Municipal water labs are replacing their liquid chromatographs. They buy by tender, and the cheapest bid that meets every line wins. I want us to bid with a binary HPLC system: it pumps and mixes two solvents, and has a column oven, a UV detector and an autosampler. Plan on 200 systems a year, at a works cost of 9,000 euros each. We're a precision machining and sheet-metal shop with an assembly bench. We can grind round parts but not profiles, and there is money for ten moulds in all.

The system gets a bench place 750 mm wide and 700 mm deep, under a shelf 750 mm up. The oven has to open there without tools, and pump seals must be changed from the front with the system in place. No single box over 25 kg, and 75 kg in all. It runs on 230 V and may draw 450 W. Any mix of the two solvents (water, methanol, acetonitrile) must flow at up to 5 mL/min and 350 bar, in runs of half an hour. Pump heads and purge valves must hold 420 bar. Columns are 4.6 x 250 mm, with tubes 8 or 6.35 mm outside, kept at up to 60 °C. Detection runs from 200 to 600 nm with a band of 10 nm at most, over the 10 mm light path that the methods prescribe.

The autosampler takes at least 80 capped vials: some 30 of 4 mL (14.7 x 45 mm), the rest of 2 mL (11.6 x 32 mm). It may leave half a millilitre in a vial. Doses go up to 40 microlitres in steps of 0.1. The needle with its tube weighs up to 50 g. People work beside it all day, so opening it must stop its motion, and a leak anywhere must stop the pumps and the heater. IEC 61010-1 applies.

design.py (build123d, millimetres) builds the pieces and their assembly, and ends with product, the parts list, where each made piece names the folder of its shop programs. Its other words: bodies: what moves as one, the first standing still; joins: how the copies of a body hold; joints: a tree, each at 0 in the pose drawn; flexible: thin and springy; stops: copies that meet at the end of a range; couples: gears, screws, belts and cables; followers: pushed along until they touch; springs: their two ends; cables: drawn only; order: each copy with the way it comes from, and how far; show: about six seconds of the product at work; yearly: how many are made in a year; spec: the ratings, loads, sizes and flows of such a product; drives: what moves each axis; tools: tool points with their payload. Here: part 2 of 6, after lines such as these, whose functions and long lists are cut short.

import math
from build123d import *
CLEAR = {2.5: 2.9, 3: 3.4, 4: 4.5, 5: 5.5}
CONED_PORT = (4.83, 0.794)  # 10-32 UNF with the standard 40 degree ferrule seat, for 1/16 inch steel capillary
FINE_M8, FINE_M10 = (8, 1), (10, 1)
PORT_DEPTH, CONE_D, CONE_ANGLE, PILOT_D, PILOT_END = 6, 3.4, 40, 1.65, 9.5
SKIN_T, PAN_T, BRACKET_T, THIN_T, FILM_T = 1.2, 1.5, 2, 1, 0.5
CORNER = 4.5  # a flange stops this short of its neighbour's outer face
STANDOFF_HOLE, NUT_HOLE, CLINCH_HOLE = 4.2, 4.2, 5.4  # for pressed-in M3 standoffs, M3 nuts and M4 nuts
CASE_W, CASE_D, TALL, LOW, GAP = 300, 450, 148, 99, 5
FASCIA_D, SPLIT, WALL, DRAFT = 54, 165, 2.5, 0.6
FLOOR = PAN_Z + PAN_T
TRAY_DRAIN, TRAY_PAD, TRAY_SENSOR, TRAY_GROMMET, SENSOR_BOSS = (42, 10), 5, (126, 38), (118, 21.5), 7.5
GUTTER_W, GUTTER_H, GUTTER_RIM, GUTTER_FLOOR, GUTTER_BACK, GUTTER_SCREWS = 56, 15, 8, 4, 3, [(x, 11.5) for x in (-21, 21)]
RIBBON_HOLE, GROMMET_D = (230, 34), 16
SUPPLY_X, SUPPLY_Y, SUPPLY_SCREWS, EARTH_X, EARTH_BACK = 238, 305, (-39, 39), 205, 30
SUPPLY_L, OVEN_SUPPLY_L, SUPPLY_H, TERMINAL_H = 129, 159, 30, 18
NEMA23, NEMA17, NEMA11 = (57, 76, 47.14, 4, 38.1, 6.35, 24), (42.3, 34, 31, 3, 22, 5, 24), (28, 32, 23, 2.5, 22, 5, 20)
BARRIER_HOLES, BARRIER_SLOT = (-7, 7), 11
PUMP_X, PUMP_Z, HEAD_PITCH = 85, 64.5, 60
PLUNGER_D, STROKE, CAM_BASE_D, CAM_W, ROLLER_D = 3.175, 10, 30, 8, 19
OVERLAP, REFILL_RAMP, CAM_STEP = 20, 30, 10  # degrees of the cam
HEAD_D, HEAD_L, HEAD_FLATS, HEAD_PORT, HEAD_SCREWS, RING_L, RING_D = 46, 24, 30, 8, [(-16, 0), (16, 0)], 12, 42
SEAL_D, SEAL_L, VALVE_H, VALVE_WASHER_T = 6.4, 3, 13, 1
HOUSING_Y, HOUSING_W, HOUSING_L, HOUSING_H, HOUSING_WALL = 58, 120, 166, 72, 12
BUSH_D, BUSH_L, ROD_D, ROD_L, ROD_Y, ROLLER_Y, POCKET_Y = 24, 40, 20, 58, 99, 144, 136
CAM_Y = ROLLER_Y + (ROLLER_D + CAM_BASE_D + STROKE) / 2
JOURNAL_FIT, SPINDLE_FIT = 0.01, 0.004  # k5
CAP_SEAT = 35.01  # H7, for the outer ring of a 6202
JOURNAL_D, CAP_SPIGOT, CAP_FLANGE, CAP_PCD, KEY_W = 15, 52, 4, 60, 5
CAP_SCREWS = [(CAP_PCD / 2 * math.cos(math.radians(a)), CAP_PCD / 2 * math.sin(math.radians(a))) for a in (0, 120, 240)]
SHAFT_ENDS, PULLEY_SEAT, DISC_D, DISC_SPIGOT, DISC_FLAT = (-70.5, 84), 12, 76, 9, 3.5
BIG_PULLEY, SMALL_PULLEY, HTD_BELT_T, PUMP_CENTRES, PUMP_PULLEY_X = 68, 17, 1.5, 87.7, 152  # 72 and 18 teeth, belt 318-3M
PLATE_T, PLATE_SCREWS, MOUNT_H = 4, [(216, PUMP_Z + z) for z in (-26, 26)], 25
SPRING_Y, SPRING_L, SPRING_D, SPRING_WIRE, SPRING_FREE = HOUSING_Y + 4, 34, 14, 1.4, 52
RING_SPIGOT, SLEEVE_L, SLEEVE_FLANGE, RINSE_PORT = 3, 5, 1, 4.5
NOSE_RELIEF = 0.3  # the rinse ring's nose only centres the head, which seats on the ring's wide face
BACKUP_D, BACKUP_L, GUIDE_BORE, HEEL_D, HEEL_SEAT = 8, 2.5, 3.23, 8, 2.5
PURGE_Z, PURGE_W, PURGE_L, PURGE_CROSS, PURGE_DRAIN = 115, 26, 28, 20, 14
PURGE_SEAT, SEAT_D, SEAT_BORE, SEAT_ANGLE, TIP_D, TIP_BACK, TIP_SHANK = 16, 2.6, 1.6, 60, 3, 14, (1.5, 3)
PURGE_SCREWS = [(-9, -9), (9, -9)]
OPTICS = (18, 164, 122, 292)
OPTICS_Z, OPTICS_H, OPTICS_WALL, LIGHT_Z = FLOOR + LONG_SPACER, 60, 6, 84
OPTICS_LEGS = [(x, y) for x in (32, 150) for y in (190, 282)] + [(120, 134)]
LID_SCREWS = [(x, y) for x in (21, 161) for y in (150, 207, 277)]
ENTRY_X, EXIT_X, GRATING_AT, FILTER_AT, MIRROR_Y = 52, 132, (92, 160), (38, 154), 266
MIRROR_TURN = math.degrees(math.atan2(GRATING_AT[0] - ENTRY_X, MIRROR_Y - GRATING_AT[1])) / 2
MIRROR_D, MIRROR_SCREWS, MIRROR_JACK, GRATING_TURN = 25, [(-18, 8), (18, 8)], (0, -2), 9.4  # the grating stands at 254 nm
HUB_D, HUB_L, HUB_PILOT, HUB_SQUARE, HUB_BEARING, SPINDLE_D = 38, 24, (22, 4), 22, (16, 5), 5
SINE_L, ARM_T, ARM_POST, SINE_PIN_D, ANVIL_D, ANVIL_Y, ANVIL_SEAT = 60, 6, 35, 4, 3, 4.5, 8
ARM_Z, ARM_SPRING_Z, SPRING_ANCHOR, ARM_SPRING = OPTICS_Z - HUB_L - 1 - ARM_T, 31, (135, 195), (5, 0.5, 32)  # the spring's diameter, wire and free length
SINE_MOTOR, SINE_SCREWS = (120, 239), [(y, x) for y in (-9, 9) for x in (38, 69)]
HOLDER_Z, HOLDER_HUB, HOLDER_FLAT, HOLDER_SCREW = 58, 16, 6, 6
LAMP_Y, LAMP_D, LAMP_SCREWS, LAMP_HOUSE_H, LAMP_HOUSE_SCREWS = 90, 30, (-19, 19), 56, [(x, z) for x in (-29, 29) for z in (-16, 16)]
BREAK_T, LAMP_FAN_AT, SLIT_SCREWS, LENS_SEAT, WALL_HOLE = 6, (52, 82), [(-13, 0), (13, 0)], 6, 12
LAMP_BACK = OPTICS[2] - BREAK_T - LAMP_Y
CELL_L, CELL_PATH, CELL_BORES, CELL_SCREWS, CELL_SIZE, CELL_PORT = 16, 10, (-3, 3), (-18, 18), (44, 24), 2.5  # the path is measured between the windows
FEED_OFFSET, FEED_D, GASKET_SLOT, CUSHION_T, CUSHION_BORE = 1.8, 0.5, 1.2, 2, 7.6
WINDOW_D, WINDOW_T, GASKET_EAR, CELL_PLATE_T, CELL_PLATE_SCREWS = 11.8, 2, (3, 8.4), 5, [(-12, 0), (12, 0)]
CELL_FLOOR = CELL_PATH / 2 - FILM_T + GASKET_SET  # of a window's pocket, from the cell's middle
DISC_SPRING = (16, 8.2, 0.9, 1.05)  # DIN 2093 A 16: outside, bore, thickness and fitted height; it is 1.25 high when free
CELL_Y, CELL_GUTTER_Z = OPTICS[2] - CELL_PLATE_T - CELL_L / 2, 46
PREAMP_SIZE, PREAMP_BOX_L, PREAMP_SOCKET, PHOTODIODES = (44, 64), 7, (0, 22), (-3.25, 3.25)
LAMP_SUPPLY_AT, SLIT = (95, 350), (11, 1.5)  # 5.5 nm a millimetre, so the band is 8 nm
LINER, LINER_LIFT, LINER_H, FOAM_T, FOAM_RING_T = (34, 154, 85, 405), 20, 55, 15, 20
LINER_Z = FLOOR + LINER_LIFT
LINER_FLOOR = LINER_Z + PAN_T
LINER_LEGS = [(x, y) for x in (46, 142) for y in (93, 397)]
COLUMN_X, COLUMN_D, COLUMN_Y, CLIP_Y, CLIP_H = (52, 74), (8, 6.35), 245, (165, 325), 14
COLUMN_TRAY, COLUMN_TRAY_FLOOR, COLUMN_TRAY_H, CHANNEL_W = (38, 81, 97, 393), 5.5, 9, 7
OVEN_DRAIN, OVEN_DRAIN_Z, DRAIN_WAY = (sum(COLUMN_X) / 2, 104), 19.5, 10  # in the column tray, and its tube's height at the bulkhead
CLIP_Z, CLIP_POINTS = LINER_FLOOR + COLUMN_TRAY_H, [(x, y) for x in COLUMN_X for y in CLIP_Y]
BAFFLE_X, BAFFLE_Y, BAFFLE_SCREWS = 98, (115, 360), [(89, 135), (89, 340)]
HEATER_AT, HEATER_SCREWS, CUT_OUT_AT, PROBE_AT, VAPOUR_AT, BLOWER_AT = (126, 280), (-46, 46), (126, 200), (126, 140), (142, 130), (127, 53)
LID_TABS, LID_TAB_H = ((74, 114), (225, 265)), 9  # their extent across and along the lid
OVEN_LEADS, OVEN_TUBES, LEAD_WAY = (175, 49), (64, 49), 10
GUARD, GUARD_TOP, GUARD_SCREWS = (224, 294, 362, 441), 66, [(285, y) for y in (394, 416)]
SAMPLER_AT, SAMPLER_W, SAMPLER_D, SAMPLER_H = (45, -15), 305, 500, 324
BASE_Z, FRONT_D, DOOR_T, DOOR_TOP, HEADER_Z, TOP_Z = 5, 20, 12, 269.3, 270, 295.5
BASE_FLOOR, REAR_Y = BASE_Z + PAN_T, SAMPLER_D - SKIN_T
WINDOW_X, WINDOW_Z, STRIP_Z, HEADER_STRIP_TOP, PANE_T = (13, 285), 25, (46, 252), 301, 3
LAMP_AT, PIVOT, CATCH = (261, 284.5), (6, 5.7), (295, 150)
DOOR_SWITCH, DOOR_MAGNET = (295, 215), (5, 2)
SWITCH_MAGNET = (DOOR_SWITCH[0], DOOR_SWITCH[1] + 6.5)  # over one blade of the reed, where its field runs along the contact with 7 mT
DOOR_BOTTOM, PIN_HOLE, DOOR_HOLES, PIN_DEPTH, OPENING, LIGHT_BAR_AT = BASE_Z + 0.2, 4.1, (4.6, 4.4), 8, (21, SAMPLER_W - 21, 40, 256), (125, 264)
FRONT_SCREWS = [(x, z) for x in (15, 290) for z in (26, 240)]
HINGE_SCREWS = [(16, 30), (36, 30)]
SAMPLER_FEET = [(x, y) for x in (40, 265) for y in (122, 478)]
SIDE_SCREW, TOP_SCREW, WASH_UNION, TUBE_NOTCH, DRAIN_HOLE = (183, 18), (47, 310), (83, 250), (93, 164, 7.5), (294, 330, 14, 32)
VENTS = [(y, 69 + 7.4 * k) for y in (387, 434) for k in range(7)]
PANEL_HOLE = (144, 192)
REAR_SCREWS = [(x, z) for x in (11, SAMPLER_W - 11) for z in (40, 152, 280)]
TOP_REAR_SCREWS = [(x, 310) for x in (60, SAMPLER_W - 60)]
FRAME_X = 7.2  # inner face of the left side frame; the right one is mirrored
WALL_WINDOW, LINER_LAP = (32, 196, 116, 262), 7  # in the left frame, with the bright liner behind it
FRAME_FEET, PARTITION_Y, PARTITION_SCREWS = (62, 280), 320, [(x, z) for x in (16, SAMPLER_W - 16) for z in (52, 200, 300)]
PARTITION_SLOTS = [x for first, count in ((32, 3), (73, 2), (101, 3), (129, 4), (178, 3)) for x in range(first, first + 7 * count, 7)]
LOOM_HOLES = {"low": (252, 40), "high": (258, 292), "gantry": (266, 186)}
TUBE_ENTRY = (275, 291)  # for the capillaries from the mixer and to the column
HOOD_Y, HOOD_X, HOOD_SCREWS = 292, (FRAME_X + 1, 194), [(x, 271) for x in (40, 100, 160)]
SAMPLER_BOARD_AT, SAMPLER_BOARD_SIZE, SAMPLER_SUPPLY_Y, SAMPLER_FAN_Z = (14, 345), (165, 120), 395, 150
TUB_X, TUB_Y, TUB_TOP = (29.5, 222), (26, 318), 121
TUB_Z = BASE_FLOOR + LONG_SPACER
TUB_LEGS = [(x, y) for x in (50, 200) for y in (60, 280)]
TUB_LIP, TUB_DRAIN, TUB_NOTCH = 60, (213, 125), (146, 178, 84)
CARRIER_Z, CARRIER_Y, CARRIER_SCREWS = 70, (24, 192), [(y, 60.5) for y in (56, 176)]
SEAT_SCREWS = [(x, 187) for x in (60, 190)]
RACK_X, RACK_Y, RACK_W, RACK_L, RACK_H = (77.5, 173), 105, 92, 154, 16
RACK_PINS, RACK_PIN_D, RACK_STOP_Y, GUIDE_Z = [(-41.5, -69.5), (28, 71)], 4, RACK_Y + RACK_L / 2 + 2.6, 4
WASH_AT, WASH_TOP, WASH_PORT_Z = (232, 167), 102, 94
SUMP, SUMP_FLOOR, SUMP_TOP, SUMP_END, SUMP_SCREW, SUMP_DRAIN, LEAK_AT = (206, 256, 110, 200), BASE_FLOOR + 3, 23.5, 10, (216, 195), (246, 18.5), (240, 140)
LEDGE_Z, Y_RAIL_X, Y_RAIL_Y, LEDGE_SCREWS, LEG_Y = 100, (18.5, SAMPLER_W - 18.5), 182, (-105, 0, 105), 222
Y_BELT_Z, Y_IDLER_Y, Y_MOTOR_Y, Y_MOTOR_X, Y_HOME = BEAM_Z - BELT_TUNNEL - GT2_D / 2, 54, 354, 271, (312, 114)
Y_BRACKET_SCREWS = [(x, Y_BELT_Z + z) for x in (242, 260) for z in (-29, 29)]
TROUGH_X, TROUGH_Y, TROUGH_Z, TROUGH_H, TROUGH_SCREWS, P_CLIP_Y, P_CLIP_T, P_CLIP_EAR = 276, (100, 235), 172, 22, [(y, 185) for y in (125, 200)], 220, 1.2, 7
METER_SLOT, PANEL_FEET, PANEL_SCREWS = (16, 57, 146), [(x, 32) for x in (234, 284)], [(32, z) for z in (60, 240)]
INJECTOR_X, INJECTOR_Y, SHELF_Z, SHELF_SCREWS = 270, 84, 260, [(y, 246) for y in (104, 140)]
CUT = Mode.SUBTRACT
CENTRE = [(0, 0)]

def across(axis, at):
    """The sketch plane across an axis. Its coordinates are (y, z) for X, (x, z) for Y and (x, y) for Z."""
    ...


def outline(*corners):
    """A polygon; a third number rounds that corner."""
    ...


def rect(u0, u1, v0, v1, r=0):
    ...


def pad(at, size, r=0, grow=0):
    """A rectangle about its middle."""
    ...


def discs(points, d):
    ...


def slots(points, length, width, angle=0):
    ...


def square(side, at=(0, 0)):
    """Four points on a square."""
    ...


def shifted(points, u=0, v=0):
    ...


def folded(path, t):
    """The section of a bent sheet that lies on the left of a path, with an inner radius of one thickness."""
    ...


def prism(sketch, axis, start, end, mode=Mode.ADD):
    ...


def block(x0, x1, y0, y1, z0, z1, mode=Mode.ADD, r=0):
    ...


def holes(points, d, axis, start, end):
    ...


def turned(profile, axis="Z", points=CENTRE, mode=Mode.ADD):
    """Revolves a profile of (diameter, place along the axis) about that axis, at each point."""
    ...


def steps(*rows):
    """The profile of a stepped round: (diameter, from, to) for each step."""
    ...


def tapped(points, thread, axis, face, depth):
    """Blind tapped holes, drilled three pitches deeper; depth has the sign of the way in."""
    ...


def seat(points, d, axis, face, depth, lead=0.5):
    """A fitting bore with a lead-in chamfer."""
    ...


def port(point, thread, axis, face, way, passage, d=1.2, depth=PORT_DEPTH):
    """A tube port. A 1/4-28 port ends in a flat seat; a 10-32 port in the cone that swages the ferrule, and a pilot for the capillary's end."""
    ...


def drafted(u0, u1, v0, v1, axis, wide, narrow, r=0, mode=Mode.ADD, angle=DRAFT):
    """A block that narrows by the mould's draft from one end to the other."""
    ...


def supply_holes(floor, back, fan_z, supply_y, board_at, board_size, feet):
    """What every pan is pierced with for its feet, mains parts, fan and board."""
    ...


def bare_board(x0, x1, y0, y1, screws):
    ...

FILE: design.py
def make_camshaft():
    """Along z, from its middle."""
    collar, journal, (left, right) = (HEAD_PITCH - CAM_W) / 2, HOUSING_W / 2 + 1, SHAFT_ENDS
    d, end, tip = JOURNAL_D + JOURNAL_FIT, PULLEY_SEAT, left - THIN_T + 0.1
    with BuildPart() as p:
        turned([(0, tip), (DISC_SPIGOT, tip), (DISC_SPIGOT, left), (end - 1, left), (end, left + 0.5), (end, -journal), (d - 1, -journal), (d, 0.5 - journal), (d, -collar), (20, -collar), (20, collar), (d, collar), (d, journal - 0.5), (d - 1, journal),
                (end, journal), (end, right - 0.5), (end - 1, right), (0, right)])
        for s in (-1, 1):  # DIN 6885 keyways, P9, half a turn apart
            prism(slots([(0, s * (collar + 9))], 16, KEY_W - 0.03, 90), "X", s * (JOURNAL_D / 2 - 3), s * d, CUT)
        block(end / 2 - 1, end, -end, end, journal + 5, right, CUT)  # flat for the pulley's screw
        block(DISC_FLAT, end, -end, end, tip, left, CUT)  # flat for the index disc
        tapped(CENTRE, 4, "Z", tip, 9)
    return p.part


def plunger_law(angle):
    """Lift and its slope (mm a radian) at an angle from the start of delivery.

    Delivery lasts 180 degrees and the overlap, at constant speed; in the overlap one plunger gains the speed that the other loses, so that their sum is constant.
    """
    def stroke(a, span, ramp):
        top, edge = STROKE / (span - ramp), min(a, span - a, ramp)
        lift = top * edge ** 2 / (2 * ramp) + top * (min(a, span - a) - edge)
        return lift if a < span / 2 else STROKE - lift, math.degrees(top * edge / ramp)

    angle, delivery = angle % 360, 180 + OVERLAP
    if angle < delivery:
        return stroke(angle, delivery, OVERLAP)
    lift, slope = stroke(angle - delivery, 360 - delivery, REFILL_RAMP)
    return STROKE - lift, -slope


def cam_point(angle):
    """Where the roller touches at that angle of the law; half the stroke lies on -x."""
    lift, slope = plunger_law(angle)
    r, way = (CAM_BASE_D + ROLLER_D) / 2 + lift, math.radians(angle + 90 - OVERLAP / 2)
    normal = way - math.atan2(slope, r)
    return r * math.cos(way) - ROLLER_D / 2 * math.cos(normal), r * math.sin(way) - ROLLER_D / 2 * math.sin(normal)


def make_cam():
    """A constant-velocity cam."""
    with BuildPart() as p:
        with BuildSketch():
            with BuildLine():
                for angle in range(0, 360, CAM_STEP):
                    ThreePointArc(*[cam_point(angle + k * CAM_STEP / 2) for k in range(3)])
            make_face()
        extrude(amount=CAM_W)
        holes(CENTRE, JOURNAL_D + JOURNAL_FIT + 0.02, "Z", 0, CAM_W)
        block(0, JOURNAL_D / 2 + 2.3, -KEY_W / 2, KEY_W / 2, 0, CAM_W, CUT)
    return p.part


def make_cam_spacer():
    """0.1 short, so that the caps can't clamp the bearings through it."""
    length = HOUSING_W / 2 - HOUSING_WALL - (HEAD_PITCH + CAM_W) / 2 - 0.1
    with BuildPart() as p:
        turned([(JOURNAL_D + 0.2, 0), (21, 0), (21, length), (JOURNAL_D + 0.2, length)])
        block(0, JOURNAL_D / 2 + 2.1, -KEY_W / 2 - 0.1, KEY_W / 2 + 0.1, 0, length, CUT)
    return p.part


def make_bearing_cap():
    """Sliding seat for a 6202 bearing, whose outer ring is always loaded from one side; the two caps locate the shaft. z = 0 lies on the housing."""
    d, deep = CAP_SPIGOT - 0.03, HOUSING_WALL
    with BuildPart() as p:
        turned([(30, -CAP_FLANGE), (69, -CAP_FLANGE), (70, 0.5 - CAP_FLANGE), (70, 0), (d, 0), (d, deep - 0.5), (d - 1, deep), (36, deep), (CAP_SEAT, deep - 0.5), (CAP_SEAT, deep - 11), (30, deep - 11)])
        holes(CAP_SCREWS, CLEAR[4], "Z", -CAP_FLANGE, 0)
    return p.part


def make_index_disc():
    with BuildPart() as p:
        prism(discs(CENTRE, DISC_D), "Z", 0, THIN_T)
        holes(CENTRE, DISC_SPIGOT + 0.2, "Z", 0, THIN_T)
        block(DISC_FLAT + 0.1, DISC_SPIGOT, -DISC_SPIGOT, DISC_SPIGOT, 0, THIN_T)
        prism(slots([(DISC_D / 2, 0)], 16, 2), "Z", 0, THIN_T, CUT)
    return p.part


def make_motor_plate():
    """Origin on the motor's axis; the slots tension the belt."""
    screws = shifted(PLATE_SCREWS, -CAM_Y - PUMP_CENTRES, -PUMP_Z)
    with BuildPart() as p:
        block(screws[0][0] - 7, 34, -34, 34, 0, PLATE_T, r=4)
        holes(screws, CLEAR[4], "Z", 0, PLATE_T)
        prism(slots(square(NEMA23[2]), CLEAR[4] + 3, CLEAR[4]), "Z", 0, PLATE_T, CUT)
        prism(slots(CENTRE, NEMA23[4] + 3.4, NEMA23[4] + 0.4), "Z", 0, PLATE_T, CUT)
    return p.part


def make_pump_head():
    """z = 0 is its front; the check valves stand along y."""
    with BuildPart() as p:
        turned([(0, 0), (HEAD_D - 2, 0), (HEAD_D, 1), (HEAD_D, HEAD_L), (0, HEAD_L)])
        turned([(0, HEAD_L), (13, HEAD_L), (12, HEAD_L - 0.5), (12, HEAD_L - 2), (SEAL_D, HEAD_L - 2), (SEAL_D, HEAD_L - 2 - SEAL_L), (3.5, HEAD_L - 2 - SEAL_L), (3.5, 4.5), (0, 4.5)], mode=CUT)
        for side in (-1, 1):
            block(-HEAD_D, HEAD_D, side * HEAD_FLATS / 2, side * HEAD_D, 0, HEAD_L, CUT)
            port((0, HEAD_PORT), FINE_M8, "Y", side * HEAD_FLATS / 2, -side, HEAD_FLATS / 2, depth=PORT_DEPTH + VALVE_WASHER_T)
        turned(steps((9.5, 0, 5), (CLEAR[5], 5, HEAD_L)), "Z", HEAD_SCREWS, CUT)
    return p.part


def make_valve_washer():
    with BuildPart() as p:
        turned([(1.5, 0), (6.8, 0), (6.8, VALVE_WASHER_T), (1.5, VALVE_WASHER_T)])
    return p.part


def make_rinse_ring():
    """Holds the main seal's back-up ring, the rinse chamber with a nipple on each flat, the second seal and the guide sleeve. No steel comes near the sapphire."""
    back, spigot, flat, nose = RING_L + RING_SPIGOT, BUSH_D - 0.04, HEAD_FLATS / 2, NOSE_RELIEF - 2
    with BuildPart() as p:
        turned([(BACKUP_D, nose), (11.2, nose), (11.96, nose + 0.4), (11.96, 0), (RING_D, 0), (RING_D, RING_L), (spigot, RING_L), (spigot, back - 0.5), (spigot - 1, back), (10.8, back), (10, back - 0.4), (10, back - SLEEVE_L),
                (SEAL_D, back - SLEEVE_L), (SEAL_D, back - SLEEVE_L - SEAL_L), (5, back - SLEEVE_L - SEAL_L), (5, 2), (4, 2), (4, BACKUP_L - 2), (BACKUP_D, BACKUP_L - 2)])
        holes(HEAD_SCREWS, CLEAR[5], "Z", 0, RING_L)
        for side in (-1, 1):
            block(-RING_D, RING_D, side * flat, side * RING_D, 0, RING_L, CUT)
            tapped([(0, RINSE_PORT)], 3, "Y", side * flat, -side * 5)
        holes([(0, RINSE_PORT)], 2, "Y", -flat, flat)
    return p.part


def make_backup_ring():
    """Backs the main seal, and guides the plunger together with the sleeve."""
    with BuildPart() as p:
        turned([(GUIDE_BORE, 0), (BACKUP_D - 0.04, 0), (BACKUP_D - 0.04, BACKUP_L - 0.3), (BACKUP_D - 0.64, BACKUP_L), (GUIDE_BORE, BACKUP_L)])
    return p.part


def make_guide_sleeve():
    """The plunger's spring stands on its flange, and so holds it and the rinse seal in."""
    end = SLEEVE_L + SLEEVE_FLANGE
    with BuildPart() as p:
        turned([(GUIDE_BORE, 0), (9.36, 0), (9.96, 0.3), (9.96, SLEEVE_L), (SPRING_D + 2, SLEEVE_L), (SPRING_D + 2, end), (GUIDE_BORE, end)])
    return p.part


def make_plunger_spring():
    with BuildPart() as p:
        turned([(SPRING_D - 2 * SPRING_WIRE, 0), (SPRING_D, 0), (SPRING_D, SPRING_L), (SPRING_D - 2 * SPRING_WIRE, SPRING_L)])
    return p.part


def on_seat(d):
    """The point of the purge valve's cone that has this diameter."""
    return d, PURGE_SEAT + (SEAT_D - d) / 2 / math.tan(math.radians(SEAT_ANGLE / 2))


def make_purge_body():
    """y = 0 is its front. Both heads feed the cross passage; the needle opens it to the drain."""
    w = PURGE_W / 2
    with BuildPart() as p:
        prism(rect(-w, w, -w, w, 3), "Y", 0, PURGE_L)
        turned(steps((FINE_M8[0], 0, 7), (7, 7, 9), (SEAL_D, 9, 9 + SEAL_L), (4.5, 9 + SEAL_L, PURGE_SEAT)), "Y", CENTRE, CUT)
        turned([(0, PURGE_SEAT), on_seat(SEAT_D), on_seat(0)], "Y", CENTRE, CUT)
        holes(CENTRE, SEAT_BORE, "Y", PURGE_SEAT, PURGE_CROSS + 0.7)
        for side in (-1, 1):
            port((PURGE_CROSS, 0), CONED_PORT, "X", side * w, -side, w)
        port((0, PURGE_CROSS), CONED_PORT, "Z", w, -1, w)
        port((0, PURGE_DRAIN), CONED_PORT, "Z", -w, 1, w - 1)
        tapped(PURGE_SCREWS, 3, "Y", PURGE_L, -5.5)
    return p.part


def make_purge_needle():
    """z = 0 lies on the body's front face when the valve is shut. Its collar keeps the seal in its bore."""
    with BuildPart() as p:
        turned([(0, -9.5), (19, -9.5), (20, -9), (20, -2), (6.4, -2), (6.4, 0), (FINE_M8[0], 0), (FINE_M8[0], 5.4), (6.8, 6), (6.8, 8.7), (PLUNGER_D, 8.7), (PLUNGER_D, TIP_BACK), (0, TIP_BACK)])
        holes(CENTRE, TIP_SHANK[0], "Z", TIP_BACK - TIP_SHANK[1] - 0.5, TIP_BACK)
    return p.part


def make_purge_tip():
    """The soft cone that centres itself in the seat: 250 N on it give 75 MPa. It is pressed into the needle, and is replaced when worn."""
    d, end = TIP_SHANK[0] + 0.06, TIP_BACK - TIP_SHANK[1]
    with BuildPart() as p:
        turned([(0, end), (d - 0.4, end), (d, end + 0.2), (d, TIP_BACK), (TIP_D, TIP_BACK), on_seat(TIP_D), on_seat(0.8), (0, on_seat(0.8)[1])])
    return p.part

# ================================================================ detector
def mirror_places():
    return [Pos(x, MIRROR_Y, OPTICS_Z + OPTICS_WALL) * Rot(0, 0, turn) for x, turn in ((ENTRY_X, MIRROR_TURN), (EXIT_X, -MIRROR_TURN))]


def sine_screws():
    return [(SINE_MOTOR[0] - along, SINE_MOTOR[1] + y) for y, along in SINE_SCREWS]


def on_arm(r):
    """A point of the sine arm, which stands square to the slide's travel at the zero order."""
    return GRATING_AT[0] - r * math.sin(math.radians(GRATING_TURN)), GRATING_AT[1] + r * math.cos(math.radians(GRATING_TURN))


def make_optical_housing():
    """A Czerny-Turner monochromator; z = 0 is its underside."""
    x0, x1, y0, y1 = OPTICS
    light, floor = LIGHT_Z - OPTICS_Z, ("Z", 0, OPTICS_WALL)
    with BuildPart() as p:
        block(*OPTICS, 0, OPTICS_H, r=3)
        block(x0 + OPTICS_WALL, x1 - OPTICS_WALL, y0 + OPTICS_WALL, y1 - OPTICS_WALL, OPTICS_WALL, OPTICS_H, CUT, 8.5)
        seat([GRATING_AT, FILTER_AT], HUB_PILOT[0] + 0.05, "Z", 0, OPTICS_WALL)
        holes(square(NEMA11[2], FILTER_AT), CLEAR[2.5], *floor)
        holes(square(HUB_SQUARE, GRATING_AT) + sine_screws(), CLEAR[3], *floor)
        holes(OPTICS_LEGS + [SPRING_ANCHOR] + [tuple((place * Pos(*at)).position)[:2] for place in mirror_places() for at in MIRROR_SCREWS], 3, *floor)
        tapped(LID_SCREWS, 3, "Z", OPTICS_H, -6)
        holes([(ENTRY_X, light), (EXIT_X, light)], WALL_HOLE, "Y", y0, y0 + OPTICS_WALL)
        tapped(shifted(LAMP_HOUSE_SCREWS + SLIT_SCREWS, ENTRY_X, light) + [(EXIT_X, light + z) for z in CELL_SCREWS] + shifted(GUTTER_SCREWS, EXIT_X, CELL_GUTTER_Z - OPTICS_Z), 3, "Y", y0, OPTICS_WALL)
    return p.part


def make_optical_lid():
    with BuildPart() as p:
        block(OPTICS[0] - 2, OPTICS[1] + 2, OPTICS[2], OPTICS[3], 0, BRACKET_T, r=3)
        holes(LID_SCREWS, CLEAR[3], "Z", 0, BRACKET_T)
    return p.part


def make_mirror_mount():
    """The mirror's face lies over the origin and looks to -y. It rocks on the rib under its back: the jack screw in the toe sets the tilt, and the two side screws lock it."""
    light, lift = LIGHT_Z - OPTICS_Z - OPTICS_WALL, 0.5
    with BuildPart() as p:
        prism(outline((-23, lift), (23, lift), (23, 5), (14.5, 5), (14.5, light + 15, 3), (-14.5, light + 15, 3), (-14.5, 5), (-23, 5)), "Y", 3, 15)
        block(-23, 23, 13, 15, 0, lift)
        block(-4, 4, -6, 3, lift, 6)
        seat([(0, light)], MIRROR_D + 0.2, "Y", 3, 3)
        holes(MIRROR_SCREWS, CLEAR[3], "Z", 0, 5)
        holes([MIRROR_JACK], 3, "Z", 0, 6)
    return p.part


def make_grating_hub():
    """Two 625 bearings; z = 0 lies under the housing's floor."""
    (pilot, top), (d, wide) = HUB_PILOT, HUB_BEARING
    with BuildPart() as p:
        turned([(0, -HUB_L), (HUB_D - 1, -HUB_L), (HUB_D, 0.5 - HUB_L), (HUB_D, 0), (pilot, 0), (pilot, top - 0.5), (pilot - 1, top), (0, top)])
        holes(CENTRE, d - 2, "Z", -HUB_L, top)
        seat(CENTRE, d - 0.01, "Z", top, -wide)
        seat(CENTRE, d - 0.01, "Z", -HUB_L, wide)
        tapped(square(HUB_SQUARE), 3, "Z", 0, -7)
    return p.part


def make_grating_shaft():
    """z = 0 is its lower end. Its flats clock the arm and the holder; the arm's boss closes up the bearings."""
    d, collar, shoulder = SPINDLE_D + SPINDLE_FIT, OPTICS_Z + HUB_PILOT[1] - ARM_Z, HOLDER_Z - ARM_Z
    top = shoulder + HOLDER_HUB - 2
    with BuildPart() as p:
        turned([(0, 0), (d - 0.8, 0), (d, 0.4), (d, collar), (7.5, collar), (7.5, shoulder), (SPINDLE_D - 0.02, shoulder), (SPINDLE_D - 0.02, top - 0.4), (d - 0.8, top), (0, top)])
        for start, end in ((0, ARM_T - 0.5), (shoulder + 3, top)):
            block(SPINDLE_D / 2 - 0.5, d, -d, d, start, end, CUT)
    return p.part


def make_sine_arm():
    """The slide's travel is this arm's length times the sine of the grating's angle, and so proportional to the wavelength."""
    with BuildPart() as p:
        prism(outline((-6, -6, 3), (6, -6, 3), (6, 6), (4, SINE_L + 4, 3), (-4, SINE_L + 4, 3), (-6, 6)), "Z", 0, ARM_T)
        turned(steps((7.5, ARM_T, ARM_T + 1)))
        holes(CENTRE, SPINDLE_D + 0.03, "Z", 0, ARM_T + 1)
        holes([(0, SINE_L)], SINE_PIN_D - 0.02, "Z", 0, ARM_T)
        holes([(0, ARM_POST)], 3, "Z", 0, ARM_T)
        holes([(0, ARM_T / 2)], 3, "X", 0, 6)
    return p.part


def arm_spring_length():
    return round(math.dist(on_arm(ARM_POST), SPRING_ANCHOR) - 3, 2)


def make_arm_spring():
    """Hooked on two posts, it keeps the arm's pin on the anvil with 0.6 to 2 N."""
    d, wire, _ = ARM_SPRING
    with BuildPart() as p:
        turned([(d - 2 * wire, 0), (d, 0), (d, arm_spring_length()), (d - 2 * wire, arm_spring_length())])
    return p.part


def make_optic_holder():
    """Sits on a 5 mm shaft; the grating's face lies on the axis."""
    with BuildPart() as p:
        turned([(0, 0), (21, 0), (22, 0.5), (22, HOLDER_HUB + 20), (0, HOLDER_HUB + 20)])
        seat(CENTRE, 5.02, "Z", 0, HOLDER_HUB, 0.4)
        block(-11, 11, -HOLDER_FLAT, 11, HOLDER_HUB, HOLDER_HUB + 20, CUT)
        holes([(0, HOLDER_SCREW)], 3, "X", 0, 11)
    return p.part


def make_lamp_house():
    """Origin on the lamp's axis, at the height of the beam."""
    h, back = LAMP_HOUSE_H / 2, LAMP_BACK
    with BuildPart() as p:
        prism(outline((-24, -28), (24, -28), (24, back - 5), (34, back - 5), (34, back), (-34, back), (-34, back - 5), (-24, back - 5)), "Z", -h, h)
        seat(CENTRE, LAMP_D + 0.1, "Z", h, -LAMP_HOUSE_H + 8)
        for k in range(6):  # upright fins, in the air that the lamp's fan blows up
            block(7.5 * k - 21.25, 7.5 * k - 16.25, -28, -19, -h, h, CUT)
        turned(steps((12.8, back, back - LENS_SEAT), (11, back - LENS_SEAT, 0)), "Y", CENTRE, CUT)
        holes(LAMP_HOUSE_SCREWS, CLEAR[3], "Y", back - 5, back)
        tapped([(x, 0) for x in LAMP_SCREWS], 3, "Z", h, -7)
    return p.part


def make_heat_break():
    """Stands between lamp house and optical housing; with its four screws it passes 0.2 W/K."""
    with BuildPart() as p:
        prism(pad((0, 0), (68, 44), 2), "Y", 0, BREAK_T)
        prism(pad((0, 0), (44, 32), 4.5), "Y", 0, BREAK_T, CUT)
        holes(LAMP_HOUSE_SCREWS, CLEAR[3], "Y", 0, BREAK_T)
    return p.part


def make_slit_plate():
    with BuildPart() as p:
        prism(pad((0, 0), (36, 24), 2), "Y", 0, FILM_T)
        holes(SLIT_SCREWS, CLEAR[3], "Y", 0, FILM_T)
        prism(slots(CENTRE, *SLIT, 90), "Y", 0, FILM_T, CUT)
    return p.part


def gasket_outline(play=0, way=1):
    """Round, with the ear that keeps its holes on the bores."""
    wide, reach = GASKET_EAR
    with BuildSketch() as s:
        Circle((WINDOW_D + play) / 2)
        add(slots([(0, way * reach / 2)], reach + play, wide + play, 90))
    return s.sketch


def make_flow_cell():
    """Two parallel bores, 1 x 10 mm and 8 microlitres each: sample and reference, fitted one above the other so that both see one wavelength.

    A Z cell: each port ends in a feed hole beside the sample bore, and the gasket's slot leads the flow from there across the window."""
    half, top = CELL_L / 2, CELL_SIZE[1] / 2
    with BuildPart() as p:
        prism(pad((0, 0), CELL_SIZE, 3), "Y", -half, half)
        for side in (-1, 1):
            prism(gasket_outline(0.2, -side), "Y", side * half, side * CELL_FLOOR, CUT)
            port((CELL_BORES[0], side * CELL_PORT), CONED_PORT, "Z", side * top, -side, top - FEED_OFFSET + 0.4, 1)
            holes([(CELL_BORES[0], side * FEED_OFFSET)], FEED_D, "Y", side * CELL_PORT, side * CELL_FLOOR)
        holes(CELL_PLATE_SCREWS, 3, "Y", -half, half)
        holes([(x, 0) for x in CELL_BORES], 1, "Y", -half, half)
        holes([(x, 0) for x in CELL_SCREWS], CLEAR[3], "Y", -half, half)
    return p.part


def make_cell_gasket():
    """Both bores have the slot, so that it fits either way up."""
    with BuildPart() as p:
        prism(gasket_outline(), "Z", 0, FILM_T)
        prism(slots([(x, -FEED_OFFSET / 2) for x in CELL_BORES], FEED_OFFSET + GASKET_SLOT, GASKET_SLOT, 90), "Z", 0, FILM_T, CUT)
    return p.part


def make_window_cushion():
    """It stands 1 proud of the cell, so that the spring is clear of the steel over all its travel."""
    with BuildPart() as p:
        turned([(CUSHION_BORE, 0), (WINDOW_D - 0.4, 0), (WINDOW_D, 0.2), (WINDOW_D, CUSHION_T - 0.2), (WINDOW_D - 0.4, CUSHION_T), (CUSHION_BORE, CUSHION_T)])
    return p.part


def make_window_plate():
    """z = 0 lies on the cell. Screwed home, it presses the disc spring by 0.2, which holds window and gasket with 800 N and follows their creep; nothing turns on the quartz."""
    recess = (CELL_PATH - CELL_L) / 2 + WINDOW_T + CUSHION_T + DISC_SPRING[3]
    with BuildPart() as p:
        prism(pad((0, 0), (CELL_SIZE[0], 22), 3), "Z", 0, CELL_PLATE_T)
        turned(steps((DISC_SPRING[0] + 0.3, 0, recess), (10, recess, CELL_PLATE_T)), mode=CUT)
        turned(steps((CLEAR[3], 0, CELL_PLATE_T - 3), (6, CELL_PLATE_T - 3, CELL_PLATE_T)), points=CELL_PLATE_SCREWS, mode=CUT)
        holes([(x, 0) for x in CELL_SCREWS], CLEAR[3], "Z", 0, CELL_PLATE_T)
    return p.part


def make_preamp_box():
    """Shields the photodiodes and their amplifier; the board closes it."""
    with BuildPart() as p:
        prism(pad((0, 0), PREAMP_SIZE, 2), "Z", 0, PREAMP_BOX_L)
        prism(pad((0, 0), (29, PREAMP_SIZE[1] - 6), 4.5), "Z", 2, PREAMP_BOX_L, CUT)
        holes(CENTRE, 11, "Z", 0, 2)
        holes([(x, 0) for x in CELL_SCREWS], CLEAR[3], "Z", 0, PREAMP_BOX_L)
    return p.part


def make_preamp_board():
    return bare_board(-PREAMP_SIZE[0] / 2, PREAMP_SIZE[0] / 2, -PREAMP_SIZE[1] / 2, PREAMP_SIZE[1] / 2, [(x, 0) for x in CELL_SCREWS])


# ================================================================ oven
def make_mains_guard():
    """The oven's cover comes off without a tool, so this screwed hood closes in the inlet and the supply's mains terminals."""
    (x0, x1, y0, y1), back, lid = GUARD, SUPPLY_Y + OVEN_SUPPLY_L / 2, FLOOR + SUPPLY_H + 1
    side, slot = ("X", x0 - 1, x0 + 2), CASE_D - EARTH_BACK
    with BuildPart() as p:
        prism(folded([(x1 - 16, FLOOR), (x1, FLOOR), (x1, GUARD_TOP), (x0, GUARD_TOP), (x0, FLOOR)], PAN_T), "Y", y0 + CORNER, y1)
        prism(folded([(y1, GUARD_TOP), (y0, GUARD_TOP), (y0, lid)], PAN_T), "X", x0 + CORNER, x1 - CORNER)
        prism(outline((y0, 0), (back + 1, 0), (back + 1, FLOOR + TERMINAL_H + 1), (back - 13, FLOOR + TERMINAL_H + 1), (back - 13, lid), (y0, lid)), *side, CUT)  # steps over the supply
        prism(slots([(slot, FLOOR)], 24, 8, 90), *side, CUT)  # way for the earth lead
        for start, end in ((y0, back + 1), (CASE_D - 26, y1)):  # its foot lies between supply and inlet
            block(x1 - 17, x1 + 1, start, end, 0, FLOOR + CORNER, CUT)
        holes(GUARD_SCREWS, NUT_HOLE, "Z", FLOOR, FLOOR + PAN_T)
    return p.part


def liner_nuts():
    return CLIP_POINTS + BAFFLE_SCREWS + [(HEATER_AT[0], HEATER_AT[1] + y) for y in HEATER_SCREWS] + [CUT_OUT_AT, PROBE_AT, VAPOUR_AT]


def make_oven_liner():
    """It guides the air, and stays dry: the columns lie over a tray of their own."""
    x0, x1, y0, y1 = LINER
    top, floor = LINER_Z + LINER_H, ("Z", LINER_Z, LINER_FLOOR)
    with BuildPart() as p:
        prism(folded([(x0, top), (x0, LINER_Z), (x1, LINER_Z), (x1, top)], PAN_T), "Y", y0 + CORNER, y1 - CORNER)
        prism(folded([(y0, top), (y0, LINER_Z), (y1, LINER_Z), (y1, top)], PAN_T), "X", x0 + CORNER, x1 - CORNER)
        holes(LINER_LEGS, CLEAR[3], *floor)
        holes(liner_nuts(), NUT_HOLE, *floor)
        holes([OVEN_DRAIN], DRAIN_WAY, *floor)
        holes([OVEN_TUBES], 10, "Y", y0, y0 + PAN_T)
        holes([OVEN_LEADS], GROMMET_D, "X", x1 - PAN_T, x1)
    return p.part


def make_column_tray():
    """In one piece, under both columns and all their fittings. Its channel leads a leak to the drain, and so to the sensor in the drip tray; the clips' screws pass through bosses as high as its rim."""
    (x0, x1, y0, y1), (x, y), wall, r = COLUMN_TRAY, OVEN_DRAIN, 2, 4.5
    side = lambda edge, boss: [(edge, y0 + wall, r), *[(u, at + v, r) for at in CLIP_Y for u, v in ((edge, -6), (boss, -6), (boss, 6), (edge, 6))], (edge, y1 - wall, r)]
    with BuildPart() as p:
        block(*COLUMN_TRAY, 0, COLUMN_TRAY_H, r=3)
        prism(outline(*side(x1 - wall, COLUMN_X[1] - 6), *side(x0 + wall, COLUMN_X[0] + 6)[::-1]), "Z", COLUMN_TRAY_FLOOR, COLUMN_TRAY_H, CUT)
        prism(slots([(x, COLUMN_Y)], 2 * (COLUMN_Y - y) + CHANNEL_W, CHANNEL_W, 90), "Z", GUTTER_FLOOR, COLUMN_TRAY_FLOOR, CUT)
        holes([OVEN_DRAIN], 5, "Z", 0, GUTTER_FLOOR)
        holes(CLIP_POINTS, CLEAR[3], "Z", 0, COLUMN_TRAY_H)
    return p.part


def make_oven_baffle():
    """Parts the heater's duct from the columns' room; its wing carries the blower."""
    top = LINER_Z + LINER_H - 2
    with BuildPart() as p:
        prism(folded([(BAFFLE_X - 16, LINER_FLOOR), (BAFFLE_X, LINER_FLOOR), (BAFFLE_X, top)], PAN_T), "Y", BAFFLE_Y[0], BAFFLE_Y[1] - CORNER)
        prism(folded([(LINER[1] - 3, BAFFLE_Y[1]), (BAFFLE_X - PAN_T, BAFFLE_Y[1]), (BAFFLE_X - PAN_T, BAFFLE_Y[1] - 20)], PAN_T), "Z", LINER_FLOOR + CORNER, top)
        holes(BAFFLE_SCREWS, CLEAR[3], "Z", LINER_FLOOR, LINER_FLOOR + PAN_T)
        holes([BLOWER_AT], 36, "Y", BAFFLE_Y[1] - PAN_T, BAFFLE_Y[1])
        holes(square(32, BLOWER_AT), CLEAR[3], "Y", BAFFLE_Y[1] - PAN_T, BAFFLE_Y[1])
    return p.part


def foam_outline():
    return rect(LINER[0] - FOAM_T, LINER[1] + FOAM_T, LINER[2] - FOAM_T, LINER[3] + FOAM_T, 3)


def make_oven_lid():
    """Four tabs drop into the liner and keep it in place."""
    (x0, x1, y0, y1), inset = LINER, PAN_T + 0.5
    with BuildPart() as p:
        block(x0 - 4, x1 + 4, y0 - 4, y1 + 4, 0, PAN_T, r=3)
        for axis, (start, end), (near, far) in zip("XY", LID_TABS, ((y0, y1), (x0, x1))):
            for edge, way in ((near, 1), (far, -1)):
                prism(rect(edge - 5 * way, edge + (inset + CORNER) * way, 0, PAN_T), axis, start - 2, end + 2, CUT)
            prism(folded([(far - inset, -LID_TAB_H), (far - inset, PAN_T), (near + inset, PAN_T), (near + inset, -LID_TAB_H)], PAN_T), axis, start, end)
    return p.part


def make_foam_slab():
    with BuildPart() as p:
        prism(foam_outline(), "Z", 0, FOAM_T)
    return p.part


def drain_way(high):
    """For the column tray's elbow and its tube."""
    prism(slots([(OVEN_DRAIN[0], 0)], 2 * OVEN_DRAIN[1] + DRAIN_WAY, DRAIN_WAY, 90), "Z", 0, high, CUT)


def make_foam_floor():
    with BuildPart() as p:
        prism(foam_outline(), "Z", 0, FOAM_T)
        holes(LINER_LEGS, 12, "Z", 0, FOAM_T)
        drain_way(FOAM_T)
    return p.part


def foam_ring():
    prism(foam_outline(), "Z", 0, FOAM_RING_T)
    block(*LINER, 0, FOAM_RING_T, CUT, 1)


def make_foam_ring():
    with BuildPart() as p:
        foam_ring()
    return p.part


def make_open_foam_ring():
    with BuildPart() as p:
        foam_ring()
        drain_way(FOAM_RING_T)
    return p.part


def make_foam_side():
    """The middle layer is in two parts, which leave a way for the capillaries and one for the leads."""
    with BuildPart() as p:
        foam_ring()
        block(OVEN_TUBES[0] - 6, LINER[1] + FOAM_T, 0, OVEN_LEADS[0] + LEAD_WAY, 0, FOAM_RING_T, CUT)
    return p.part


def make_foam_corner():
    with BuildPart() as p:
        foam_ring()
        block(OVEN_TUBES[0] + 6, LINER[1] + FOAM_T, 0, OVEN_LEADS[0] - LEAD_WAY, 0, FOAM_RING_T, Mode.INTERSECT)
    return p.part


# ================================================================ autosampler shell
def other_side(x):
    return SAMPLER_W - x


def make_sampler_base():
    left, right = SKIN_T, other_side(SKIN_T)
    floor, wall = ("Z", BASE_Z, BASE_FLOOR), ("Y", REAR_Y - PAN_T, REAR_Y)
    with BuildPart() as p:
        prism(folded([(left, 28), (left, BASE_Z), (right, BASE_Z), (right, 28)], PAN_T), "Y", FRONT_D, DRAIN_HOLE[0] - 4)
        prism(folded([(FRONT_D, BASE_Z), (REAR_Y, BASE_Z), (REAR_Y, SAMPLER_H - SKIN_T - 2)], PAN_T), "X", left + CORNER, right - CORNER)
        supply_holes(BASE_FLOOR, REAR_Y, SAMPLER_FAN_Z, SAMPLER_SUPPLY_Y, SAMPLER_BOARD_AT, SAMPLER_BOARD_SIZE, SAMPLER_FEET)
        holes([SIDE_SCREW], NUT_HOLE, "X", 0, SAMPLER_W)
        holes(REAR_SCREWS + TOP_REAR_SCREWS, NUT_HOLE, *wall)
        holes([(x, y) for x in (17, other_side(17)) for y in FRAME_FEET] + PANEL_FEET, CLEAR[3], *floor)
        holes(TUB_LEGS + HINGE_SCREWS, NUT_HOLE, *floor)
        holes([WASH_AT], CLEAR[4], *floor)
        holes([SUMP_SCREW], CLEAR[3], *floor)
    return p.part


def side_frame(post):
    """As the left one stands: a wall with flanges at its foot, its rear and its front, where it shows as a post."""
    x, top = FRAME_X - PAN_T, SAMPLER_H - SKIN_T - 3
    prism(folded([(x, top), (x, BASE_FLOOR), (24, BASE_FLOOR)], PAN_T), "Y", FRAME_FEET[0] - 12, PARTITION_Y - CORNER)
    prism(folded([(24, PARTITION_Y), (x, PARTITION_Y), (x, FRONT_D), (post, FRONT_D)], PAN_T), "Z", BASE_FLOOR + CORNER, top)
    wall = ("X", x, FRAME_X)
    holes([(17, y) for y in FRAME_FEET], NUT_HOLE, "Z", BASE_FLOOR, BASE_FLOOR + PAN_T)
    holes(FRONT_SCREWS[:2], NUT_HOLE, "Y", FRONT_D, FRONT_D + PAN_T)
    holes(PARTITION_SCREWS[:3], NUT_HOLE, "Y", PARTITION_Y - PAN_T, PARTITION_Y)
    holes([(Y_RAIL_Y + y, LEDGE_Z - 12) for y in LEDGE_SCREWS], CLEAR[3], *wall)
    holes([TOP_SCREW], STANDOFF_HOLE, *wall)
    holes([SIDE_SCREW], 8, *wall)


def make_left_frame():
    y0, y1, z0, z1 = WALL_WINDOW
    with BuildPart() as p:
        side_frame(TUB_X[0])
        holes([TUBE_ENTRY], GROMMET_D, "X", 0, FRAME_X)
        prism(outline((y0, z0, 3), (y1, z0, 10), (y1, z1, 3), (y0, z1, 3)), "X", 0, FRAME_X, CUT)
    return p.part


def make_right_frame():
    """Carries the idler and home sensor of the beam, the syringe panel, the valve shelf and the loom's trough."""
    wall = ("X", FRAME_X - PAN_T, FRAME_X)
    with BuildPart() as p:
        side_frame(21)
        holes([(Y_IDLER_Y, Y_BELT_Z)] + [(Y_HOME[0], Y_HOME[1] + z) for z in BARRIER_HOLES], NUT_HOLE, *wall)
        holes(PANEL_SCREWS + SHELF_SCREWS + TROUGH_SCREWS, CLEAR[3], *wall)
        holes([WASH_UNION], 18, *wall)
        prism(rect(TUBE_NOTCH[0], TUBE_NOTCH[1], TOP_Z - 16, TOP_Z + 6, 4), *wall, CUT)
        prism(rect(DRAIN_HOLE[0] - 4, PARTITION_Y - 9, DRAIN_HOLE[2], DRAIN_HOLE[3], 3), *wall, CUT)
        prism(rect(-1, 30, Y_BELT_Z - 14, Y_BELT_Z + 14), "Y", PARTITION_Y - CORNER + 0.5, PARTITION_Y, CUT)
        mirror(about=Plane.YZ.offset(SAMPLER_W / 2), mode=Mode.REPLACE)
    return p.part


def make_partition():
    """The chamber's rear wall; the fan draws its air through the slots."""
    wall = ("Y", PARTITION_Y, PARTITION_Y + PAN_T)
    with BuildPart() as p:
        prism(rect(FRAME_X - PAN_T, other_side(FRAME_X - PAN_T), BASE_FLOOR, SAMPLER_H - SKIN_T - 3, 2), *wall)
        prism(slots([(x + 12, 117) for x in PARTITION_SLOTS], 40, 3, 90), *wall, CUT)
        holes(PARTITION_SCREWS, CLEAR[3], *wall)
        holes(HOOD_SCREWS + Y_BRACKET_SCREWS, NUT_HOLE, *wall)
        holes(list(LOOM_HOLES.values()), GROMMET_D, *wall)
        prism(pad((Y_RAIL_X[1], Y_BELT_Z), (12, 24), 3), *wall, CUT)
    return p.part


def make_hood():
    path = [(PARTITION_Y, 279), (PARTITION_Y, 261), (HOOD_Y - 2, 261), (HOOD_Y - 2, 215), (HOOD_Y + 1, 203), (HOOD_Y + 1, 179), (HOOD_Y + 13, 173)]
    with BuildPart() as p:
        prism(folded([(y - THIN_T if k < 2 else y, z) for k, (y, z) in enumerate(path)], THIN_T), "X", *HOOD_X)
        prism(slots([(16 + 10.3 * k, 235) for k in range(21)], 16, 3, 90), "Y", HOOD_Y - 3, HOOD_Y + 1, CUT)
        holes(HOOD_SCREWS, CLEAR[3], "Y", PARTITION_Y - 2, PARTITION_Y + 1)
        block(0, 26, PARTITION_Y - CORNER, PARTITION_Y, 250, 290, CUT)  # clears the frame's flange
    return p.part


def make_wall_liner():
    """Bonded to the outside of the left frame, behind its window and out of the beam's way."""
    (y0, y1, z0, z1), wall = WALL_WINDOW, FRAME_X - PAN_T
    with BuildPart() as p:
        prism(rect(y0 - LINER_LAP, y1 + LINER_LAP, z0 - LINER_LAP, z1 + LINER_LAP, 3), "X", wall - THIN_T, wall)
    return p.part


def side_panel():
    """As the left one stands."""
    prism(folded([(20, SAMPLER_D), (0, SAMPLER_D), (0, FRONT_D)], SKIN_T), "Z", BASE_Z, TOP_Z - 0.3)
    prism(outline((130, BASE_Z), (167, BASE_Z + 4), (SAMPLER_D, BASE_Z + 4), (SAMPLER_D, BASE_Z)), "X", 0, 20, CUT)
    holes([SIDE_SCREW], CLEAR[3], "X", 0, SKIN_T)
    holes(REAR_SCREWS[:3], CLEAR[3], "Y", REAR_Y, SAMPLER_D)
    prism(slots(VENTS, 30, 2.6), "X", 0, SKIN_T, CUT)


def make_left_panel():
    with BuildPart() as p:
        side_panel()
        prism(slots([(TUBE_ENTRY[0], TOP_Z)], 18, 14, 90), "X", 0, SKIN_T, CUT)  # way for the capillaries
    return p.part


def make_right_panel():
    y0, y1, deep = TUBE_NOTCH
    with BuildPart() as p:
        side_panel()
        prism(outline((y0, TOP_Z), (y0 + 4, TOP_Z - deep, 2), (y1 - 8, TOP_Z - deep, 2), (y1, TOP_Z)), "X", 0, SKIN_T, CUT)
        prism(rect(*DRAIN_HOLE, 2), "X", 0, SKIN_T, CUT)
        holes([WASH_UNION], 6.2, "X", 0, SKIN_T)
        holes([PANEL_HOLE], 2, "X", 0, SKIN_T)
        mirror(about=Plane.YZ.offset(SAMPLER_W / 2), mode=Mode.REPLACE)
    return p.part


def make_top_cover():
    with BuildPart() as p:
        prism(folded([(SAMPLER_W, TOP_Z), (SAMPLER_W, SAMPLER_H), (0, SAMPLER_H), (0, TOP_Z)], SKIN_T), "Y", FRONT_D, SAMPLER_D - 3.6)
        prism(folded([(SAMPLER_D, TOP_Z), (SAMPLER_D, SAMPLER_H), (FRONT_D, SAMPLER_H)], SKIN_T), "X", 3.6, other_side(3.6))
        holes([TOP_SCREW], CLEAR[3], "X", 0, SAMPLER_W)
        holes(TOP_REAR_SCREWS, CLEAR[3], "Y", REAR_Y, SAMPLER_D)
    return p.part


def front_shell(bottom, top, back, inset=0):
    """Header or door with their round front corners; with inset, the room behind their wall."""
    with BuildPart() as p:
        drafted(inset, other_side(inset), bottom + inset, top - inset, "Y", back, inset)
        for side, r in ((0, PIVOT[0]), (-1, 7)):
            fillet(p.faces().sort_by(Axis.Y)[0].edges().sort_by(Axis.X)[side], r - inset)
    return p.part


def header_strip(grow=0):
    (x0, x1), top = WINDOW_X, HEADER_STRIP_TOP + grow
    return outline((x0 - grow, HEADER_Z), (x1 + grow, HEADER_Z), (x1 + grow, top, 6), (x0 - grow, top, 6))

def frame_room():
    """Header and rim are hollow from behind."""
    x0, x1, z0, z1 = OPENING
    with BuildPart() as p:
        add(front_shell(HEADER_Z, SAMPLER_H, FRONT_D, WALL))
        drafted(-5, 2 * PIVOT[0] - 1, HEADER_Z + PIN_DEPTH - WALL, HEADER_Z + PIN_DEPTH, "Y", 0, 2 * PIVOT[1] - 1, mode=CUT, angle=1)
        drafted(WALL, other_side(WALL), BASE_Z + WALL, HEADER_Z, "Y", FRONT_D, DOOR_T + WALL)
        drafted(x0 - WALL, x1 + WALL, z0 - WALL, z1 + WALL, "Y", DOOR_T, FRONT_D, 5.5, CUT, 1)
        turned([(0, DOOR_T), (10.4, DOOR_T), (10.1, FRONT_D), (0, FRONT_D)], "Y", FRONT_SCREWS, CUT)
        holes([CATCH], DOOR_MAGNET[0] + 3.5, "Y", DOOR_T, DOOR_T + DOOR_MAGNET[1] + 1.8)
    return p.part


def frame_moulding():
    with BuildPart() as p:
        add(front_shell(HEADER_Z, SAMPLER_H, FRONT_D))
        fillet([e for e in p.edges() if e.center().Y < FRONT_D - 0.1 and e.center().Z > SAMPLER_H - 1], 2)
        drafted(0, SAMPLER_W, BASE_Z, HEADER_Z + WALL, "Y", FRONT_D, DOOR_T)
        add(frame_room(), mode=CUT)
        drafted(*OPENING, "Y", DOOR_T, FRONT_D, 3, CUT)
        prism(header_strip(0.2), "Y", 0, FILM_T, CUT)
        turned(steps((6.5, DOOR_T, DOOR_T + 3.5), (CLEAR[3], DOOR_T + 3.5, FRONT_D)), "Y", FRONT_SCREWS, CUT)
        holes([LAMP_AT], 5.2, "Y", 0, WALL)
        holes([CATCH], DOOR_MAGNET[0] + 0.2, "Y", DOOR_T, DOOR_T + DOOR_MAGNET[1])
    return p.part


def make_front_frame():
    """The header, and the rim that the door shuts on."""
    with BuildPart() as p:
        add(frame_moulding())
        holes([PIVOT], PIN_HOLE, "Z", HEADER_Z, HEADER_Z + PIN_DEPTH)
    return p.part


def make_header_strip():
    with BuildPart() as p:
        prism(header_strip(), "Y", 0, FILM_T)
        holes([LAMP_AT], 5.4, "Y", 0, FILM_T)
    return p.part


def window(top, grow=0):
    (x0, x1), bottom = WINDOW_X, WINDOW_Z - grow
    return outline((x0 - grow, bottom, 6), (x1 + grow, bottom, 6), (x1 + grow, top), (x0 - grow, top))


def door_body():
    """The door's outside, with the recess for the pane."""
    with BuildPart() as p:
        add(front_shell(DOOR_BOTTOM, DOOR_TOP, DOOR_T))
        loft([across("Y", y) * window(DOOR_TOP + 1, grow) for y, grow in ((0, 0.5), (FILM_T + PANE_T, 0.4))], ruled=True, mode=CUT)
    return p.part


def door_room():
    """What is hollow behind the door's face."""
    ledge = FILM_T + PANE_T + WALL
    with BuildPart() as p:
        add(front_shell(DOOR_BOTTOM, DOOR_TOP, DOOR_T, WALL))
        drafted(WINDOW_X[0] - 3, WINDOW_X[1] + 3, WINDOW_Z - 3, DOOR_TOP + 9, "Y", 0, ledge, 8, CUT, 1)
        for z in (DOOR_BOTTOM + PIN_DEPTH - WALL, DOOR_TOP - PIN_DEPTH):  # second bearing of each hinge pin
            drafted(-5, 2 * PIVOT[0] - 1, z, z + WALL, "Y", 0, DOOR_T - 2, mode=CUT, angle=1)
        d, floor = DOOR_MAGNET[0], DOOR_T - DOOR_MAGNET[1]  # posts for the magnets of catch and switch
        turned([(0, 0), (d + 4.2, 0), (d + 3.6, DOOR_T), (d + 0.2, DOOR_T), (d + 0.2, floor), (d - 1, floor), (d - 1.4, WALL), (0, WALL)], "Y", [CATCH, SWITCH_MAGNET], CUT)
    return p.part


def door_moulding():
    with BuildPart() as p:
        add(door_body())
        add(door_room(), mode=CUT)
        prism(rect(WINDOW_X[0] + 4, WINDOW_X[1] - 3, STRIP_Z[0] - 6, STRIP_Z[1] + 4, 3), "Y", 0, DOOR_T, CUT)
        prism(outline((-1, PIVOT[1]), (2.8, PIVOT[1]), (2.9, DOOR_T - 1.1), (PIVOT[0], DOOR_T), (-1, DOOR_T)), "Z", 0, DOOR_TOP + 1, CUT)  # room to swing
        prism(outline((DOOR_T, 99), (DOOR_T - 3, 100), (DOOR_T - 3, 190), (DOOR_T, 191)), "X", other_side(WALL + 0.5), SAMPLER_W, CUT)  # finger notch
    return p.part


def make_door():
    with BuildPart() as p:
        add(door_moulding())
        holes([PIVOT], DOOR_HOLES[0], "Z", DOOR_BOTTOM, DOOR_BOTTOM + PIN_DEPTH)
        holes([PIVOT], DOOR_HOLES[1], "Z", DOOR_TOP - PIN_DEPTH, DOOR_TOP)
    return p.part


def make_pane():
    with BuildPart() as p:
        prism(window(DOOR_TOP), "Y", FILM_T, FILM_T + PANE_T)
    return p.part


def make_upper_strip():
    with BuildPart() as p:
        prism(rect(*WINDOW_X, STRIP_Z[1], DOOR_TOP), "Y", 0, FILM_T)
    return p.part


def make_lower_strip():
    with BuildPart() as p:
        prism(window(STRIP_Z[0]), "Y", 0, FILM_T)
    return p.part


def make_hinge_plate():
    with BuildPart() as p:
        prism(outline((1, 0, 5), (20, 0, 5), (20, 22, 3), (43, 22, 3), (43, 38, 3), (1, 38, 3)), "Z", BASE_Z - BRACKET_T, BASE_Z)
        holes([PIVOT], STANDOFF_HOLE, "Z", 0, BASE_Z)
        holes(HINGE_SCREWS, CLEAR[3], "Z", 0, BASE_Z)
    return p.part


# ================================================================ racks
def make_tub():
    """Catches what is spilt from the vials and lets it into the leak tray; the sealant in its corners is left off"""
    (x0, x1), (y0, y1), floor = TUB_X, TUB_Y, ("Z", TUB_Z, TUB_Z + PAN_T)
    with BuildPart() as p:
        prism(folded([(x0, TUB_TOP), (x0, TUB_Z), (x1, TUB_Z), (x1, TUB_TOP)], PAN_T), "Y", y0 + CORNER, y1 - CORNER)
        prism(folded([(y0, TUB_LIP), (y0, TUB_Z), (y1, TUB_Z), (y1, TUB_LIP)], PAN_T), "X", x0 + CORNER, x1 - CORNER)
        prism(slots([(44 + 36 * k + 7 * n, 99) for k in range(7) for n in range(3)], 26, 3, 90), "X", x0, x1, CUT)
        prism(rect(*TUB_NOTCH, TUB_TOP + 5, 4), "X", x1 - PAN_T, x1, CUT)  # for the vial foot at the wash well
        holes(TUB_LEGS, CLEAR[3], *floor)
        holes([TUB_DRAIN], 5, *floor)
        holes(CARRIER_SCREWS, CLEAR[3], "X", x0, x1)
    return p.part


def make_leak_tray():
    """The tub, both gutters and the wash well drip into it. Its sensor trips on the first 4 mL, and it runs over into the drain."""
    x0, x1, y0, y1 = SUMP
    with BuildPart() as p:
        block(*SUMP, BASE_FLOOR, SUMP_TOP, r=3)
        block(x0 + 3, x1 - 3, y0 + 3, y1 - SUMP_END, SUMP_FLOOR, SUMP_TOP, CUT, 4.5)
        turned(steps((18, SUMP_FLOOR, SUMP_TOP)), points=[WASH_AT])
        turned(steps((8, SUMP_FLOOR, SUMP_FLOOR + SENSOR_BOSS)), points=[LEAK_AT])
        holes([WASH_AT], CLEAR[4], "Z", BASE_FLOOR, SUMP_TOP)
        tapped([LEAK_AT], 3, "Z", SUMP_FLOOR + SENSOR_BOSS, -6)
        tapped([SUMP_SCREW], 3, "Z", BASE_FLOOR, 8)
        holes([SUMP_DRAIN], 5, "Y", y1 - SUMP_END, y1)
    return p.part


def trapezoid(x, wide, narrow, z_wide, z_narrow, r=1.5):
    return outline((x - wide / 2, z_wide), (x + wide / 2, z_wide), (x + narrow / 2, z_narrow, r), (x - narrow / 2, z_narrow, r))


def make_carrier():
    left, right, bottom = TUB_X[0] + PAN_T, TUB_X[1] - PAN_T, 55
    with BuildPart() as p:
        prism(folded([(right, bottom), (right, CARRIER_Z), (left, CARRIER_Z), (left, bottom)], PAN_T), "Y", CARRIER_Y[0] + CORNER, CARRIER_Y[1])
        prism(folded([(CARRIER_Y[1], CARRIER_Z), (CARRIER_Y[0], CARRIER_Z), (CARRIER_Y[0], bottom)], PAN_T), "X", left + CORNER, right - CORNER)
        for x in RACK_X:
            prism(trapezoid(x, 62, 50, bottom, bottom + 6), "Y", CARRIER_Y[0], CARRIER_Y[0] + PAN_T, CUT)
        holes(CARRIER_SCREWS, NUT_HOLE, "X", left, right)
        holes(SEAT_SCREWS, NUT_HOLE, "Z", CARRIER_Z - PAN_T, CARRIER_Z)
    return p.part


def rack_pins():
    return [q for x in RACK_X for q in shifted(RACK_PINS, x, RACK_Y)]
